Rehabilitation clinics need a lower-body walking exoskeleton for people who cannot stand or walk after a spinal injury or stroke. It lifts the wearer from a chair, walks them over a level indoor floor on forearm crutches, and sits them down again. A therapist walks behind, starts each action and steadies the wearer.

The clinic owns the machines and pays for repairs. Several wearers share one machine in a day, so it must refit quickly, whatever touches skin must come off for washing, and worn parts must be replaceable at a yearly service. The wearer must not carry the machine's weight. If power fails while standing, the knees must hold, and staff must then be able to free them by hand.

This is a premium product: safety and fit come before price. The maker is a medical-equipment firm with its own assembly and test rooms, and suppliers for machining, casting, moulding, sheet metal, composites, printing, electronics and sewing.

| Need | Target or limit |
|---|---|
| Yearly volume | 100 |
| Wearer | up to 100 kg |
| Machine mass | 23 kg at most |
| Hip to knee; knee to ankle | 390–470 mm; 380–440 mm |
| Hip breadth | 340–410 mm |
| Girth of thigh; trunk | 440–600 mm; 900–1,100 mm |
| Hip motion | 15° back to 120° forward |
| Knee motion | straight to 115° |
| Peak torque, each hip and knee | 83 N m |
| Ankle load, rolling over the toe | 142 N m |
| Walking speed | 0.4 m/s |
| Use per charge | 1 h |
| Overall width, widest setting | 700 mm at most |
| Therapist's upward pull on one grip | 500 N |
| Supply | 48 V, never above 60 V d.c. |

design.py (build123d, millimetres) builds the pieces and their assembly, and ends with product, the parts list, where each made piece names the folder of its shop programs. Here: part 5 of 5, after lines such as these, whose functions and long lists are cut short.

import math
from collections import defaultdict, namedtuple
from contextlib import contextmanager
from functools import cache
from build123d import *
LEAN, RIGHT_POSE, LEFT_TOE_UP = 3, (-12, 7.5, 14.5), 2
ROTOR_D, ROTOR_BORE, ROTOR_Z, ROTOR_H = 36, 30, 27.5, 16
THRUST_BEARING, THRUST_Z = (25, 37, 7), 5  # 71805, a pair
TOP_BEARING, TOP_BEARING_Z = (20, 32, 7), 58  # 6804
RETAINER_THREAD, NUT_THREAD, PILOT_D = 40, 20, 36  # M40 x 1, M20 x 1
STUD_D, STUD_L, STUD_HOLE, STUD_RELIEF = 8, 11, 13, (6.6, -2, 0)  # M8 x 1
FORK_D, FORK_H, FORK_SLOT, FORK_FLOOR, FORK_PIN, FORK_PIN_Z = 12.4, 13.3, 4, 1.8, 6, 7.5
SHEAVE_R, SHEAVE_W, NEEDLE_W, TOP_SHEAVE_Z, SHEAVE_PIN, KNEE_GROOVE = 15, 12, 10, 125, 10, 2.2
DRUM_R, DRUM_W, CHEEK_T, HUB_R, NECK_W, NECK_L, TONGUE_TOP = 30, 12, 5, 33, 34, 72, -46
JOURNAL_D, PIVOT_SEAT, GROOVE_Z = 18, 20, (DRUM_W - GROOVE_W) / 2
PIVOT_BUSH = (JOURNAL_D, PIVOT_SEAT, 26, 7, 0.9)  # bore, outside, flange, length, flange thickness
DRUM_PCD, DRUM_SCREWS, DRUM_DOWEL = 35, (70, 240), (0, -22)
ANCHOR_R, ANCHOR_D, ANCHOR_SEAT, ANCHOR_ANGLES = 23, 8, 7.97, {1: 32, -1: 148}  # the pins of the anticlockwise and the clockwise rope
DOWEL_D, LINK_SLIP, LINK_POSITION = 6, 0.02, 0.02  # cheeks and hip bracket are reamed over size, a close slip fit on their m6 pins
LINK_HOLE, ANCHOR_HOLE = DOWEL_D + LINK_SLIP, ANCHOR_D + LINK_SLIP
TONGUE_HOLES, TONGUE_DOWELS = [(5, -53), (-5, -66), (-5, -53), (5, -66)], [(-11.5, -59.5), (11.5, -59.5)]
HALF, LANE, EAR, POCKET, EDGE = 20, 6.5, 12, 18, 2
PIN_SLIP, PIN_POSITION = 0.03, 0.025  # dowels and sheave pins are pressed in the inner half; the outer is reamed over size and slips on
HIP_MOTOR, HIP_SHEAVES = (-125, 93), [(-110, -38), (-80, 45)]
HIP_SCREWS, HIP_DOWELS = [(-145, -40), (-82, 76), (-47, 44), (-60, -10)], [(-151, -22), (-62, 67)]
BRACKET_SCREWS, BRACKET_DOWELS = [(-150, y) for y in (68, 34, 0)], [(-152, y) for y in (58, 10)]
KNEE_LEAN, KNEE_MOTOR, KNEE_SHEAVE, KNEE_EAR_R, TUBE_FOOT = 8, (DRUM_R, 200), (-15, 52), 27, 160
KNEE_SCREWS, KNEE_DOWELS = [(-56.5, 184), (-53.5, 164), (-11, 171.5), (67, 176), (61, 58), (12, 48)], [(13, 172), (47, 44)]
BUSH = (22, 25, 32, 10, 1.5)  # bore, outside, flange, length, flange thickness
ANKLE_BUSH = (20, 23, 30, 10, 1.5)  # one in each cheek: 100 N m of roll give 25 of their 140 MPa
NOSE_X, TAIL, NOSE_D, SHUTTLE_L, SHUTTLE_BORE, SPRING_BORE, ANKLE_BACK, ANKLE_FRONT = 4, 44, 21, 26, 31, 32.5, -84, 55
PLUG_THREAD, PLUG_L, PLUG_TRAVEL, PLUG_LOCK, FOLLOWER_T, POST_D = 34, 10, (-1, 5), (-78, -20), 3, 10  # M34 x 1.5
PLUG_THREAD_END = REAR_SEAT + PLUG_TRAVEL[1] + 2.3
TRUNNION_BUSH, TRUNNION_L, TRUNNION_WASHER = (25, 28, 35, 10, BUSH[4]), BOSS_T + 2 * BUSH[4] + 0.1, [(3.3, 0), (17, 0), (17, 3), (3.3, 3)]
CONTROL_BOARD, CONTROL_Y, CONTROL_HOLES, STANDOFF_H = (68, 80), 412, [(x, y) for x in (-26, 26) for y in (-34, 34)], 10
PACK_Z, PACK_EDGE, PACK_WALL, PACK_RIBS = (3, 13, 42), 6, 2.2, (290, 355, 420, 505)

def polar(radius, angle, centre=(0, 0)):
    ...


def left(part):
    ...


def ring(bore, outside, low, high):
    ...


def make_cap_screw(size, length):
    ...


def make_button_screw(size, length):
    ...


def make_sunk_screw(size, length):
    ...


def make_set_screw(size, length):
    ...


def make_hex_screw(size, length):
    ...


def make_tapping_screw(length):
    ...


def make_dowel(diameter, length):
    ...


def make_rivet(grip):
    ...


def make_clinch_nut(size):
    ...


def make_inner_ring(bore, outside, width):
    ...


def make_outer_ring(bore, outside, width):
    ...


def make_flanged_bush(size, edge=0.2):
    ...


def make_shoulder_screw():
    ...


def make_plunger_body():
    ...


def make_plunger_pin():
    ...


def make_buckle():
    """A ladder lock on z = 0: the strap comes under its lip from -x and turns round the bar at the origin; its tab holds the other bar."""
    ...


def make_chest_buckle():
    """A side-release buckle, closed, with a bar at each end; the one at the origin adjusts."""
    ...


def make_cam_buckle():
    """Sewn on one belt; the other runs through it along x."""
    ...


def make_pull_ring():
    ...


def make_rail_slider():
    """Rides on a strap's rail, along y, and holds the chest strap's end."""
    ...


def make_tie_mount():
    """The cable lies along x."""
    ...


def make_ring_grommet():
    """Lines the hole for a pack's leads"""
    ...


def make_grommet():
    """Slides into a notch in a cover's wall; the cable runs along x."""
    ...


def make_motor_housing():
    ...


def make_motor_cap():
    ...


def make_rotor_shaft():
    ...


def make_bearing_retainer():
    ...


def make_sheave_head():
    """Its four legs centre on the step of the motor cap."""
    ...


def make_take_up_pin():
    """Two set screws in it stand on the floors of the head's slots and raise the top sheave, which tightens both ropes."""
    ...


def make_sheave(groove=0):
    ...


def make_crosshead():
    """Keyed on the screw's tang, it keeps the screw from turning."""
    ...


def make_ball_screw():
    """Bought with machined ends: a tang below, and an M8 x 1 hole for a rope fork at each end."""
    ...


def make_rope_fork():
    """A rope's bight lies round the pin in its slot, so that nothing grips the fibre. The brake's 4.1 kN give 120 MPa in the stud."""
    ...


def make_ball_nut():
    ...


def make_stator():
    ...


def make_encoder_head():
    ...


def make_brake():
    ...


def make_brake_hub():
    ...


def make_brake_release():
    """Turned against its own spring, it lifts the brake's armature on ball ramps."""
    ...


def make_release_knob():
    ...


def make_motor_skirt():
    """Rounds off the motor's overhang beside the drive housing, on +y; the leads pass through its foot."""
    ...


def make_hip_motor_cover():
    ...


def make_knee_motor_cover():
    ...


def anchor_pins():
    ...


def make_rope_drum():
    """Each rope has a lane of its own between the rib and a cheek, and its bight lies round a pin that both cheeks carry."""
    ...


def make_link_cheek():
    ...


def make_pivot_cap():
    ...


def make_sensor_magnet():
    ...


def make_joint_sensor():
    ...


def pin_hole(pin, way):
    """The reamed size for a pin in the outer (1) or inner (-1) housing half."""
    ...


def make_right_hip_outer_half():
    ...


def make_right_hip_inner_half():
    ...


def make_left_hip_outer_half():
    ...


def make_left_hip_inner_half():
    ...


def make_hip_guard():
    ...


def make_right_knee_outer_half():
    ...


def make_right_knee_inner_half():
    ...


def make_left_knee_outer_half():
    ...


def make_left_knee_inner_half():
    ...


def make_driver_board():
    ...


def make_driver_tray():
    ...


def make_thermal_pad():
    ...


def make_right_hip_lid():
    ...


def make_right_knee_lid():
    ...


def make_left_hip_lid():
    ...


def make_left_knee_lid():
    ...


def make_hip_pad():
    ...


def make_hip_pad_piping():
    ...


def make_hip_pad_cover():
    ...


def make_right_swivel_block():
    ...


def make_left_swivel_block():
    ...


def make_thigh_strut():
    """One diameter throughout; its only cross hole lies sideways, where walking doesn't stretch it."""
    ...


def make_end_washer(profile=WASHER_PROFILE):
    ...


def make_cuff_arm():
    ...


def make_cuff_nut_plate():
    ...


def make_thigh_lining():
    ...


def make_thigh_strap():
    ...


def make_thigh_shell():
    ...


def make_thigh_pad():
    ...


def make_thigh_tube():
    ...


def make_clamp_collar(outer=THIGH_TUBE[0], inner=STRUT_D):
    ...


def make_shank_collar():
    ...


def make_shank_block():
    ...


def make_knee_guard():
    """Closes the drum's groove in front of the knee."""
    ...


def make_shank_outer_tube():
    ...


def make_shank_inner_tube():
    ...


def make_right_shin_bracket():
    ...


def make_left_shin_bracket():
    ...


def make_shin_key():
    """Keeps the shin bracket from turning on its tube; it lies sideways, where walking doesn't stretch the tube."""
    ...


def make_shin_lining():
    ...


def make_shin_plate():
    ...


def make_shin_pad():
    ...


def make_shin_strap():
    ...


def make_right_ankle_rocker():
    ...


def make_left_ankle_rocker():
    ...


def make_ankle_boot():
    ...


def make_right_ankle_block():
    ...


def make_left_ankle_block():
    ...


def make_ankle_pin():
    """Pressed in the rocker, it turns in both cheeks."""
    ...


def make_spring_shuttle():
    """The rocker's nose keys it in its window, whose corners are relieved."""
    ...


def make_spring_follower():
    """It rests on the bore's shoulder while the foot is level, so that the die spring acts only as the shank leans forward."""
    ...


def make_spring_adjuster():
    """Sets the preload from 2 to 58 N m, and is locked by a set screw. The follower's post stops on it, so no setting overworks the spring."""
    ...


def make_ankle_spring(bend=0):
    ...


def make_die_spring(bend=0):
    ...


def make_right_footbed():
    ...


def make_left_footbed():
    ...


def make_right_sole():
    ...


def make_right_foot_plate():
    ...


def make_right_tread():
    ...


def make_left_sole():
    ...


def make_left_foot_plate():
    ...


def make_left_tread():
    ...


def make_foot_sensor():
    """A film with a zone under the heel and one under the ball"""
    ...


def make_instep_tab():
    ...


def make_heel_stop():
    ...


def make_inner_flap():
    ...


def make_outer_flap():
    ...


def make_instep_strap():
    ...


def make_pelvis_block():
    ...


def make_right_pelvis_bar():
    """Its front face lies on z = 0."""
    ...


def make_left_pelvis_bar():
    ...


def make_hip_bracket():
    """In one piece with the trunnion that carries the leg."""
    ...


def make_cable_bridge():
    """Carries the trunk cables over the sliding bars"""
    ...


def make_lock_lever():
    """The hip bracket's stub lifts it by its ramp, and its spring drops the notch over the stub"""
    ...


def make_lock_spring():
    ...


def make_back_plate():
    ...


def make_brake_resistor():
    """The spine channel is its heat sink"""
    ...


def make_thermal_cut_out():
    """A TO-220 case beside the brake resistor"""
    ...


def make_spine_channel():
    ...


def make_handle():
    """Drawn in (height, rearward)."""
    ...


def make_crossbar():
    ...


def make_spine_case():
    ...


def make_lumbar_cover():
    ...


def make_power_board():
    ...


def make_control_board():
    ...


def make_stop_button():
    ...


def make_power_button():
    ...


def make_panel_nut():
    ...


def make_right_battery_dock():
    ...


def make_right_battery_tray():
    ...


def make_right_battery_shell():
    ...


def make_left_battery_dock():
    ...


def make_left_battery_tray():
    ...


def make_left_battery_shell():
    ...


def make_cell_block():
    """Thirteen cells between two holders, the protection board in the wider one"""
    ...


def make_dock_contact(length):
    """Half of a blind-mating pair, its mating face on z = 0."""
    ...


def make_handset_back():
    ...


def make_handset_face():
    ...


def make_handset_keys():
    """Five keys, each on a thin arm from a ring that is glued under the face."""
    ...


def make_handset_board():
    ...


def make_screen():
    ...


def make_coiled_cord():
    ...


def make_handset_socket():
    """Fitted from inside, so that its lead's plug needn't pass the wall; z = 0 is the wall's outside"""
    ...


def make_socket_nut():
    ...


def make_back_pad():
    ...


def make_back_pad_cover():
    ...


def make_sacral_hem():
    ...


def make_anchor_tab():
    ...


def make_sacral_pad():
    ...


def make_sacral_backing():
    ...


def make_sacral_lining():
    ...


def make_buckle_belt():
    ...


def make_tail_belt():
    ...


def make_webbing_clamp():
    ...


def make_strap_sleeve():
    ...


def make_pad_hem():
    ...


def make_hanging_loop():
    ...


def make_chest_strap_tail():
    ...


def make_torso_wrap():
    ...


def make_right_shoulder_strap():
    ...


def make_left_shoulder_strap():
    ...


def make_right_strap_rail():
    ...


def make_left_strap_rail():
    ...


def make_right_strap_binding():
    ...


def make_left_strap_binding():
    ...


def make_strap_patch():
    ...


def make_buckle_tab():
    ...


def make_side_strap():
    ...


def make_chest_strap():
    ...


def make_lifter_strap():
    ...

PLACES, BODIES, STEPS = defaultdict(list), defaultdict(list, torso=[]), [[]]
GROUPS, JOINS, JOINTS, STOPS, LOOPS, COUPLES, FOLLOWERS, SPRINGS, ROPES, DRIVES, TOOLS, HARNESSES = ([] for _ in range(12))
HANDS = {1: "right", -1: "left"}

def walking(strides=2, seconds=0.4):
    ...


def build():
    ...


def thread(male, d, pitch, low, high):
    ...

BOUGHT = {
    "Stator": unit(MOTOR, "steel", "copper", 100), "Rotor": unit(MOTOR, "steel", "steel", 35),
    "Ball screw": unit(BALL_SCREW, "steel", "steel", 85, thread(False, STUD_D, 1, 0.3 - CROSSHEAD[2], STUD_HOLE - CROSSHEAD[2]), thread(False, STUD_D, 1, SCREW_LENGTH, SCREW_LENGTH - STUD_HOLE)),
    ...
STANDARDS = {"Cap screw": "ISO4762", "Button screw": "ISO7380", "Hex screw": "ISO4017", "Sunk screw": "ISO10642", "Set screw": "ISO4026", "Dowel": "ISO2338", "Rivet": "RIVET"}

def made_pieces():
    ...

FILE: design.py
def pieces():
    listed = BOUGHT | made_pieces()
    for name in PLACES:
        kind, _, size = name.rpartition(" ")
        if kind in STANDARDS:
            listed[name] = {"bought": f"{STANDARDS[kind]} {size}", "finish": "blackened steel"}
    listed["Handset keys"]["flexible"] = True
    listed["Motor housing"]["threads"] = [thread(False, RETAINER_THREAD, 1, 0, 4)]
    listed["Bearing retainer"]["threads"] = [thread(True, RETAINER_THREAD, 1, 0.2, THRUST_Z)]
    listed["Rope fork"]["threads"] = [thread(True, STUD_D, 1, STUD_RELIEF[1], -STUD_L)]
    listed["Spring adjuster"]["threads"] = [thread(True, PLUG_THREAD, 1.5, -PLUG_L, 0)]
    for side, hand in HANDS.items():
        listed[f"{hand.title()} ankle block"]["threads"] = [{"male": False, "d": PLUG_THREAD, "pitch": 1.5, "from": [ANKLE_BACK, -side * TAIL, 0], "to": [PLUG_THREAD_END, -side * TAIL, 0]}]
    return {name: listed[name] for name in PLACES}


def on_walls(points, diameter, z, side=1):
    """Round faces along z, each named by a point on its wall."""
    return [{"at": [round(x + diameter / 2, 3), round(side * y, 3), z], "d": diameter} for x, y in points]


def pinned(face, register, holes, position):
    """Pin holes, placed from the face that the piece seats on, its register if it has one, and the first of them."""
    return {"general": "ISO 2768-mK", "datums": [list(face), *(wall["at"] for wall in (register + holes)[:2])],
            "features": [{**hole, "size": "H7", "position": position, "ra": 0.8} for hole in holes]}


def tolerances():
    """The pin holes of each piece are reamed in one set-up."""
    middle, tongue = CHEEK_T / 2, TONGUE_DOWELS[0][1]
    cheek = on_walls([DRUM_DOWEL, *TONGUE_DOWELS], LINK_HOLE, middle) + on_walls(anchor_pins(), ANCHOR_HOLE, middle)
    drum = on_walls([DRUM_DOWEL], DOWEL_D, 0) + on_walls(anchor_pins(), ANCHOR_SEAT, 0)
    listed = {
        "Link cheek": pinned((0, -HUB_R, 0), on_walls([(0, 0)], JOURNAL_D, middle), cheek, LINK_POSITION),
        "Rope drum": pinned((0, -DRUM_R / 2, DRUM_W / 2), on_walls([(0, 0)], JOURNAL_D - 0.06, EAR), drum, LINK_POSITION),
        "Shank block": pinned((0, tongue, DRUM_W / 2), [], on_walls(TONGUE_DOWELS, DOWEL_D, 0), LINK_POSITION),
        "Hip bracket": pinned((*polar(DOWEL_D, 90, BRACKET_DOWELS[1]), LANE), [], on_walls(BRACKET_DOWELS, LINK_HOLE, 0), LINK_POSITION)}
    for side, hand in HANDS.items():
        listed[f"{hand.title()} swivel block"] = pinned((0, side * tongue, DRUM_W / 2), [], on_walls(TONGUE_DOWELS, DOWEL_D, 0, side), LINK_POSITION)
        for kind, dowels, sheaves in (("hip", HIP_DOWELS + BRACKET_DOWELS, HIP_SHEAVES), ("knee", KNEE_DOWELS, [KNEE_SHEAVE])):
            for half, way in (("outer", 1), ("inner", -1)):
                (x, y), z = dowels[0], way * (LANE + 1)
                holes = on_walls(dowels, pin_hole(DOWEL_D, way), z, side) + on_walls(sheaves, pin_hole(SHEAVE_PIN, way), z, side)
                seat = on_walls([(0, 0)], PIVOT_SEAT, way * (EAR + HALF) / 2)
                listed[f"{hand.title()} {kind} {half} half"] = pinned((x + DOWEL_D, side * y, 0), seat, holes, PIN_POSITION)
    return listed


if __name__ == "__main__":
    build()

    def copies(name, piece):
        return [place * piece for place in PLACES[name]]

    assembly = Compound(children=[
        *copies("Back plate", make_back_plate()),  # Back plate
        *copies("Spine channel", make_spine_channel()),  # Spine channel
        *copies("Pelvis block", make_pelvis_block()),  # Pelvis block
        *copies("Power board", make_power_board()),  # Power board
        *copies("Control board", make_control_board()),  # Control board
        *copies("Anchor tab", make_anchor_tab()),  # Anchor tab
        *copies("Lifter strap", make_lifter_strap()),  # Lifter strap
        *copies("Right battery dock", make_right_battery_dock()),  # Right battery dock
        *copies("Left battery dock", make_left_battery_dock()),  # Left battery dock
        *copies("Right ankle block", make_right_ankle_block()),  # Right ankle block
        *copies("Eased ankle spring", make_ankle_spring(RIGHT_POSE[2])),  # Eased ankle spring
        *copies("Spring shuttle", make_spring_shuttle()),  # Spring shuttle
        *copies("Spring follower", make_spring_follower()),  # Spring follower
        *copies("Spring adjuster", make_spring_adjuster()),  # Spring adjuster
        *copies("Right foot plate", make_right_foot_plate()),  # Right foot plate
        *copies("Right footbed", make_right_footbed()),  # Right footbed
        *copies("Right tread", make_right_tread()),  # Right tread
        *copies("Heel stop", make_heel_stop()),  # Heel stop
        *copies("Outer flap", make_outer_flap()),  # Outer flap
        *copies("Inner flap", make_inner_flap()),  # Inner flap
        *copies("Right sole", make_right_sole()),  # Right sole
        *copies("Instep strap", make_instep_strap()),  # Instep strap
        *copies("Instep tab", make_instep_tab()),  # Instep tab
        *copies("Right ankle rocker", make_right_ankle_rocker()),  # Right ankle rocker
        *copies("Left ankle rocker", make_left_ankle_rocker()),  # Left ankle rocker
        *copies("Shank inner tube", make_shank_inner_tube()),  # Shank inner tube
        *copies("Ankle boot", make_ankle_boot()),  # Ankle boot
        *copies("Ankle pin", make_ankle_pin()),  # Ankle pin
        *copies("End washer", make_end_washer()),  # End washer
        *copies("Shank block", make_shank_block()),  # Shank block
        *copies("Link cheek", make_link_cheek()),  # Link cheek
        *copies("Rope drum", make_rope_drum()),  # Rope drum
        *copies("Rotor shaft", make_rotor_shaft()),  # Rotor shaft
        *copies("Motor cap", make_motor_cap()),  # Motor cap
        *copies("Sheave", make_sheave()),  # Sheave
        *copies("Knee sheave", make_sheave(KNEE_GROOVE)),  # Knee sheave
        *copies("Take up pin", make_take_up_pin()),  # Take up pin
        *copies("Sheave head", make_sheave_head()),  # Sheave head
        *copies("Motor housing", make_motor_housing()),  # Motor housing
        *copies("Bearing retainer", make_bearing_retainer()),  # Bearing retainer
        *copies("Crosshead", make_crosshead()),  # Crosshead
        *copies("Rope fork", make_rope_fork()),  # Rope fork
        *copies("Right shin bracket", make_right_shin_bracket()),  # Right shin bracket
        *copies("Shin plate", make_shin_plate()),  # Shin plate
        *copies("Shin pad", make_shin_pad()),  # Shin pad
        *copies("Shin lining", make_shin_lining()),  # Shin lining
        *copies("Shin strap", make_shin_strap()),  # Shin strap
        *copies("Right knee outer half", make_right_knee_outer_half()),  # Right knee outer half
        *copies("Right knee inner half", make_right_knee_inner_half()),  # Right knee inner half
        *copies("Pivot cap", make_pivot_cap()),  # Pivot cap
        *copies("Driver tray", make_driver_tray()),  # Driver tray
        *copies("Thermal pad", make_thermal_pad()),  # Thermal pad
        *copies("Driver board", make_driver_board()),  # Driver board
        *copies("Knee driver board", make_driver_board()),  # Knee driver board
        *copies("Motor skirt", make_motor_skirt()),  # Motor skirt
        *copies("Thigh tube", make_thigh_tube()),  # Thigh tube
        *copies("Knee guard", make_knee_guard()),  # Knee guard
        *copies("Shank outer tube", make_shank_outer_tube()),  # Shank outer tube
        *copies("Shin key", make_shin_key()),  # Shin key
        *copies("Clamp collar", make_clamp_collar()),  # Clamp collar
        *copies("Shank collar", make_shank_collar()),  # Shank collar
        *copies("Right swivel block", make_right_swivel_block()),  # Right swivel block
        *copies("Hip bracket", make_hip_bracket()),  # Hip bracket
        *copies("Cuff arm", make_cuff_arm()),  # Cuff arm
        *copies("Thigh strut", make_thigh_strut()),  # Thigh strut
        *copies("Thigh strap", make_thigh_strap()),  # Thigh strap
        *copies("Thigh shell", make_thigh_shell()),  # Thigh shell
        *copies("Cuff nut plate", make_cuff_nut_plate()),  # Cuff nut plate
        *copies("Thigh pad", make_thigh_pad()),  # Thigh pad
        *copies("Thigh lining", make_thigh_lining()),  # Thigh lining
        *copies("Knee motor cover", make_knee_motor_cover()),  # Knee motor cover
        *copies("Right hip outer half", make_right_hip_outer_half()),  # Right hip outer half
        *copies("Right hip inner half", make_right_hip_inner_half()),  # Right hip inner half
        *copies("Hip motor cover", make_hip_motor_cover()),  # Hip motor cover
        *copies("Hip guard", make_hip_guard()),  # Hip guard
        *copies("Right pelvis bar", make_right_pelvis_bar()),  # Right pelvis bar
        *copies("Lock lever", make_lock_lever()),  # Lock lever
        *copies("Lock spring", make_lock_spring()),  # Lock spring
        *copies("Trunnion washer", make_end_washer(TRUNNION_WASHER)),  # Trunnion washer
        *copies("Left ankle block", make_left_ankle_block()),  # Left ankle block
        *copies("Ankle spring", make_ankle_spring()),  # Ankle spring
        *copies("Left foot plate", make_left_foot_plate()),  # Left foot plate
        *copies("Left footbed", make_left_footbed()),  # Left footbed
        *copies("Left tread", make_left_tread()),  # Left tread
        *copies("Left sole", make_left_sole()),  # Left sole
        *copies("Left shin bracket", make_left_shin_bracket()),  # Left shin bracket
        *copies("Left knee outer half", make_left_knee_outer_half()),  # Left knee outer half
        *copies("Left knee inner half", make_left_knee_inner_half()),  # Left knee inner half
        *copies("Left swivel block", make_left_swivel_block()),  # Left swivel block
        *copies("Left hip outer half", make_left_hip_outer_half()),  # Left hip outer half
        *copies("Left hip inner half", make_left_hip_inner_half()),  # Left hip inner half
        *copies("Left pelvis bar", make_left_pelvis_bar()),  # Left pelvis bar
        *copies("Cable bridge", make_cable_bridge()),  # Cable bridge
        *copies("Right hip lid", make_right_hip_lid()),  # Right hip lid
        *copies("Hip pad", make_hip_pad()),  # Hip pad
        *copies("Hip pad cover", make_hip_pad_cover()),  # Hip pad cover
        *copies("Hip pad piping", make_hip_pad_piping()),  # Hip pad piping
        *copies("Right knee lid", make_right_knee_lid()),  # Right knee lid
        *copies("Left hip lid", make_left_hip_lid()),  # Left hip lid
        *copies("Left knee lid", make_left_knee_lid()),  # Left knee lid
        *copies("Lumbar cover", make_lumbar_cover()),  # Lumbar cover
        *copies("Spine case", make_spine_case()),  # Spine case
        *copies("Handle", make_handle()),  # Handle
        *copies("Crossbar", make_crossbar()),  # Crossbar
        *copies("Handset face", make_handset_face()),  # Handset face
        *copies("Handset keys", make_handset_keys()),  # Handset keys
        *copies("Handset board", make_handset_board()),  # Handset board
        *copies("Handset back", make_handset_back()),  # Handset back
        *copies("Right battery shell", make_right_battery_shell()),  # Right battery shell
        *copies("Right battery tray", make_right_battery_tray()),  # Right battery tray
        *copies("Left battery shell", make_left_battery_shell()),  # Left battery shell
        *copies("Left battery tray", make_left_battery_tray()),  # Left battery tray
        *copies("Back pad", make_back_pad()),  # Back pad
        *copies("Back pad cover", make_back_pad_cover()),  # Back pad cover
        *copies("Sacral pad", make_sacral_pad()),  # Sacral pad
        *copies("Torso wrap", make_torso_wrap()),  # Torso wrap
        *copies("Right shoulder strap", make_right_shoulder_strap()),  # Right shoulder strap
        *copies("Right strap rail", make_right_strap_rail()),  # Right strap rail
        *copies("Side strap", make_side_strap()),  # Side strap
        *copies("Left shoulder strap", make_left_shoulder_strap()),  # Left shoulder strap
        *copies("Left strap rail", make_left_strap_rail()),  # Left strap rail
        *copies("Chest strap", make_chest_strap()),  # Chest strap
        *copies("Sacral backing", make_sacral_backing()),  # Sacral backing
        *copies("Sacral lining", make_sacral_lining()),  # Sacral lining
        *copies("Sacral hem", make_sacral_hem()),  # Sacral hem
        *copies("Buckle belt", make_buckle_belt()),  # Buckle belt
        *copies("Tail belt", make_tail_belt()),  # Tail belt
        *copies("Webbing clamp", make_webbing_clamp()),  # Webbing clamp
        *copies("Strap sleeve", make_strap_sleeve()),  # Strap sleeve
        *copies("Pad hem", make_pad_hem()),  # Pad hem
        *copies("Hanging loop", make_hanging_loop()),  # Hanging loop
        *copies("Chest strap tail", make_chest_strap_tail()),  # Chest strap tail
        *copies("Right strap binding", make_right_strap_binding()),  # Right strap binding
        *copies("Left strap binding", make_left_strap_binding()),  # Left strap binding
        *copies("Strap patch", make_strap_patch()),  # Strap patch
        *copies("Buckle tab", make_buckle_tab()),  # Buckle tab
        *copies("Standoff", ring(3, 4.2, 0, STANDOFF_H)),  # Standoff
        *copies("Clinch nut", make_clinch_nut(5)),  # Clinch nut
        *copies("Small clinch nut", make_clinch_nut(3)),  # Small clinch nut
        *copies("Brake resistor", make_brake_resistor()),  # Brake resistor
        *copies("Thermal cut out", make_thermal_cut_out()),  # Thermal cut out
        *copies("Ring grommet", make_ring_grommet()),  # Ring grommet
        *copies("Dock socket", make_dock_contact(3)),  # Dock socket
        *copies("Tapping screw", make_tapping_screw(9.5)),  # Tapping screw
        *copies("Tie mount", make_tie_mount()),  # Tie mount
        *copies("Right foot sensor", make_foot_sensor()),  # Right foot sensor
        *copies("Buckle 25", make_buckle()),  # Buckle 25
        *copies("Chest buckle", make_chest_buckle()),  # Chest buckle
        *copies("Cam buckle", make_cam_buckle()),  # Cam buckle
        *copies("Pull ring", make_pull_ring()),  # Pull ring
        *copies("Rail slider", make_rail_slider()),  # Rail slider
        *copies("Die spring", make_die_spring()),  # Die spring
        *copies("Pressed die spring", make_die_spring(RIGHT_POSE[2])),  # Pressed die spring
        *copies("Ankle bush", make_flanged_bush(ANKLE_BUSH)),  # Ankle bush
        *copies("Rotor", ring(ROTOR_BORE, ROTOR_D, ROTOR_Z, ROTOR_Z + ROTOR_H)),  # Rotor
        *copies("Encoder ring", ring(20.04, 28, 52, 57)),  # Encoder ring
        *copies("Top bearing outer", make_outer_ring(*TOP_BEARING)),  # Top bearing outer
        *copies("Top bearing inner", make_inner_ring(*TOP_BEARING)),  # Top bearing inner
        *copies("Encoder head", make_encoder_head()),  # Encoder head
        *copies("Needle bearing", ring(SHEAVE_PIN + 0.03, 14, -NEEDLE_W / 2, NEEDLE_W / 2)),  # Needle bearing
        *copies("Sheave pin", make_dowel(SHEAVE_PIN, 2 * EAR)),  # Sheave pin
        *copies("Stator", make_stator()),  # Stator
        *copies("Thrust bearing outer", make_outer_ring(*THRUST_BEARING)),  # Thrust bearing outer
        *copies("Thrust bearing inner", make_inner_ring(*THRUST_BEARING)),  # Thrust bearing inner
        *copies("Ball nut", make_ball_nut()),  # Ball nut
        *copies("Ball screw", make_ball_screw()),  # Ball screw
        *copies("Fork pin", make_dowel(FORK_PIN, 10)),  # Fork pin
        *copies("Brake", make_brake()),  # Brake
        *copies("Brake hub", make_brake_hub()),  # Brake hub
        *copies("Brake release", make_brake_release()),  # Brake release
        *copies("Release knob", make_release_knob()),  # Release knob
        *copies("Sensor magnet", make_sensor_magnet()),  # Sensor magnet
        *copies("Joint sensor", make_joint_sensor()),  # Joint sensor
        *copies("Flanged bush", make_flanged_bush(BUSH)),  # Flanged bush
        *copies("Trunnion bush", make_flanged_bush(TRUNNION_BUSH, 1)),  # Trunnion bush
        *copies("Pivot bush", make_flanged_bush(PIVOT_BUSH)),  # Pivot bush
        *copies("Anchor pin", make_dowel(ANCHOR_D, 22)),  # Anchor pin
        *copies("Knee stop pin", make_dowel(ANCHOR_D, 32)),  # Knee stop pin
        *copies("Lock stub", make_dowel(10, 36)),  # Lock stub
        *copies("Plunger body", make_plunger_body()),  # Plunger body

        *copies("Plunger pin", make_plunger_pin()),  # Plunger pin
        *copies("Washer M8", ring(8.4, 16, 0, 1.6)),  # Washer M8
        *copies("Shoulder screw", make_shoulder_screw()),  # Shoulder screw
        *copies("Left foot sensor", left(make_foot_sensor())),  # Left foot sensor
        *copies("Grommet", make_grommet()),  # Grommet
        *copies("Stop button", make_stop_button()),  # Stop button
        *copies("Power button", make_power_button()),  # Power button
        *copies("Panel nut", make_panel_nut()),  # Panel nut
        *copies("Screen", make_screen()),  # Screen
        *copies("Pack plug", make_dock_contact(PACK_WALL)),  # Pack plug
        *copies("Cell block", make_cell_block()),  # Cell block
        *copies("Coiled cord", make_coiled_cord()),  # Coiled cord
        *copies("Handset socket", make_handset_socket()),  # Handset socket
        *copies("Socket nut", make_socket_nut()),  # Socket nut
        *copies("Rivet 4x5", make_rivet(5)),  # Rivet 4x5
        *copies("Rivet 4x3.5", make_rivet(3.5)),  # Rivet 4x3.5
        *copies("Rivet 4x5.5", make_rivet(5.5)),  # Rivet 4x5.5
        *copies("Rivet 4x7.5", make_rivet(7.5)),  # Rivet 4x7.5
        *copies("Rivet 4x8", make_rivet(8)),  # Rivet 4x8
        *copies("Rivet 4x9", make_rivet(9)),  # Rivet 4x9
        *copies("Button screw M3x10", make_button_screw(3, 10)),  # Button screw M3x10
        *copies("Button screw M3x16", make_button_screw(3, 16)),  # Button screw M3x16
        *copies("Button screw M3x8", make_button_screw(3, 8)),  # Button screw M3x8
        *copies("Button screw M3x5", make_button_screw(3, 5)),  # Button screw M3x5
        *copies("Button screw M4x12", make_button_screw(4, 12)),  # Button screw M4x12
        *copies("Button screw M5x10", make_button_screw(5, 10)),  # Button screw M5x10
        *copies("Button screw M5x12", make_button_screw(5, 12)),  # Button screw M5x12
        *copies("Button screw M5x16", make_button_screw(5, 16)),  # Button screw M5x16
        *copies("Button screw M5x20", make_button_screw(5, 20)),  # Button screw M5x20
        *copies("Button screw M5x25", make_button_screw(5, 25)),  # Button screw M5x25
        *copies("Button screw M6x12", make_button_screw(6, 12)),  # Button screw M6x12
        *copies("Cap screw M2.5x6", make_cap_screw(2.5, 6)),  # Cap screw M2.5x6
        *copies("Cap screw M3x20", make_cap_screw(3, 20)),  # Cap screw M3x20
        *copies("Cap screw M4x100", make_cap_screw(4, 100)),  # Cap screw M4x100
        *copies("Cap screw M5x18", make_cap_screw(5, 18)),  # Cap screw M5x18
        *copies("Cap screw M5x25", make_cap_screw(5, 25)),  # Cap screw M5x25
        *copies("Cap screw M5x30", make_cap_screw(5, 30)),  # Cap screw M5x30
        *copies("Cap screw M8x35", make_cap_screw(8, 35)),  # Cap screw M8x35
        *copies("Dowel 5x32", make_dowel(5, 32)),  # Dowel 5x32
        *copies("Dowel 6x16", make_dowel(6, 16)),  # Dowel 6x16
        *copies("Dowel 5x16", make_dowel(5, 16)),  # Dowel 5x16
        *copies("Dowel 5x30", make_dowel(5, 30)),  # Dowel 5x30
        *copies("Dowel 6x18", make_dowel(6, 18)),  # Dowel 6x18
        *copies("Dowel 6x22", make_dowel(6, 22)),  # Dowel 6x22
        *copies("Dowel 6x28", make_dowel(6, 28)),  # Dowel 6x28
        *copies("Dowel 6x30", make_dowel(6, 30)),  # Dowel 6x30
        *copies("Hex screw M5x12", make_hex_screw(5, 12)),  # Hex screw M5x12
        *copies("Sunk screw M6x20", make_sunk_screw(6, 20)),  # Sunk screw M6x20
        *copies("Set screw M6x16", make_set_screw(6, 16)),  # Set screw M6x16
        *copies("Set screw M5x8", make_set_screw(5, 8)),  # Set screw M5x8
    ])

    product = {
        "name": "Ekso GT walking exoskeleton",
        "yearly": 100,
        "pieces": pieces(),
        "bodies": dict(BODIES),
        "joins": JOINS,  # bearings, dowels and clinched parts are pressed by their tolerance class, and mostly drawn at nominal size
        "tolerances": tolerances(),
        "joints": JOINTS,
        "stops": STOPS,
        "loops": LOOPS,
        "couples": COUPLES,
        "followers": FOLLOWERS,
        "springs": SPRINGS,
        "drives": DRIVES,
        # Rails: 46.8 V from two packs, 15 A each, fused and joined by ideal diodes on the power board; the motor bus behind the bus switch, fused 10 A a leg;
        # behind the power button and a 1 A fuse, 5 V 0.5 A for controller and handset, and the SAFE rail, which feeds the knee brakes and, on each driver,
        # 12 V for the gates and 3.3 V for logic and sensors. Above 57.7 V the power board's own comparator puts the brake resistor (J8, 275 W, fused 5 A) on the bus.
        # The controller's ENABLE passes through the resistor's thermal cut-out (J9) and holds both the bus switch and the SAFE switch: if either lets go, the knee brakes close.
        # Each motor (J3), its ring encoder (J4) and its joint's angle sensor (J5) plug into that joint's driver; the knee drivers also take the brake (J6)
        # and the foot's sensor film (J7). Bus, SAFE and CAN reach the hip driver by the trunk cable, and the knee driver by the thigh loop;
        # CAN is a screened twisted pair from knee to knee, with its 120 ohms on each knee driver.
        # One contact of the stop button (power board J5) opens the bus switch. The other breaks SAFE itself: the bridges lose their gate supply
        # and the knee brakes close, also while the motors feed the bus.
        "cables": ROPES,  # the drive ropes
        "harnesses": HARNESSES,
        "order": GROUPS + STEPS[0],
        "tools": TOOLS,
        "balances": True,  # it walks; the wearer keeps the balance, on crutches
        "show": walking(),
        "spec": {"grams": 23000, "volts": 48, "run_hours": 1,
                 "loads": [{"joint": "right hip", "newton_metres": 83}, {"joint": "right knee", "newton_metres": 83}, {"joint": "right ankle", "newton_metres": 142},
                           {"on": "Handle-1", "newtons": 500, "way": [0, 0, 1]}]},
    }
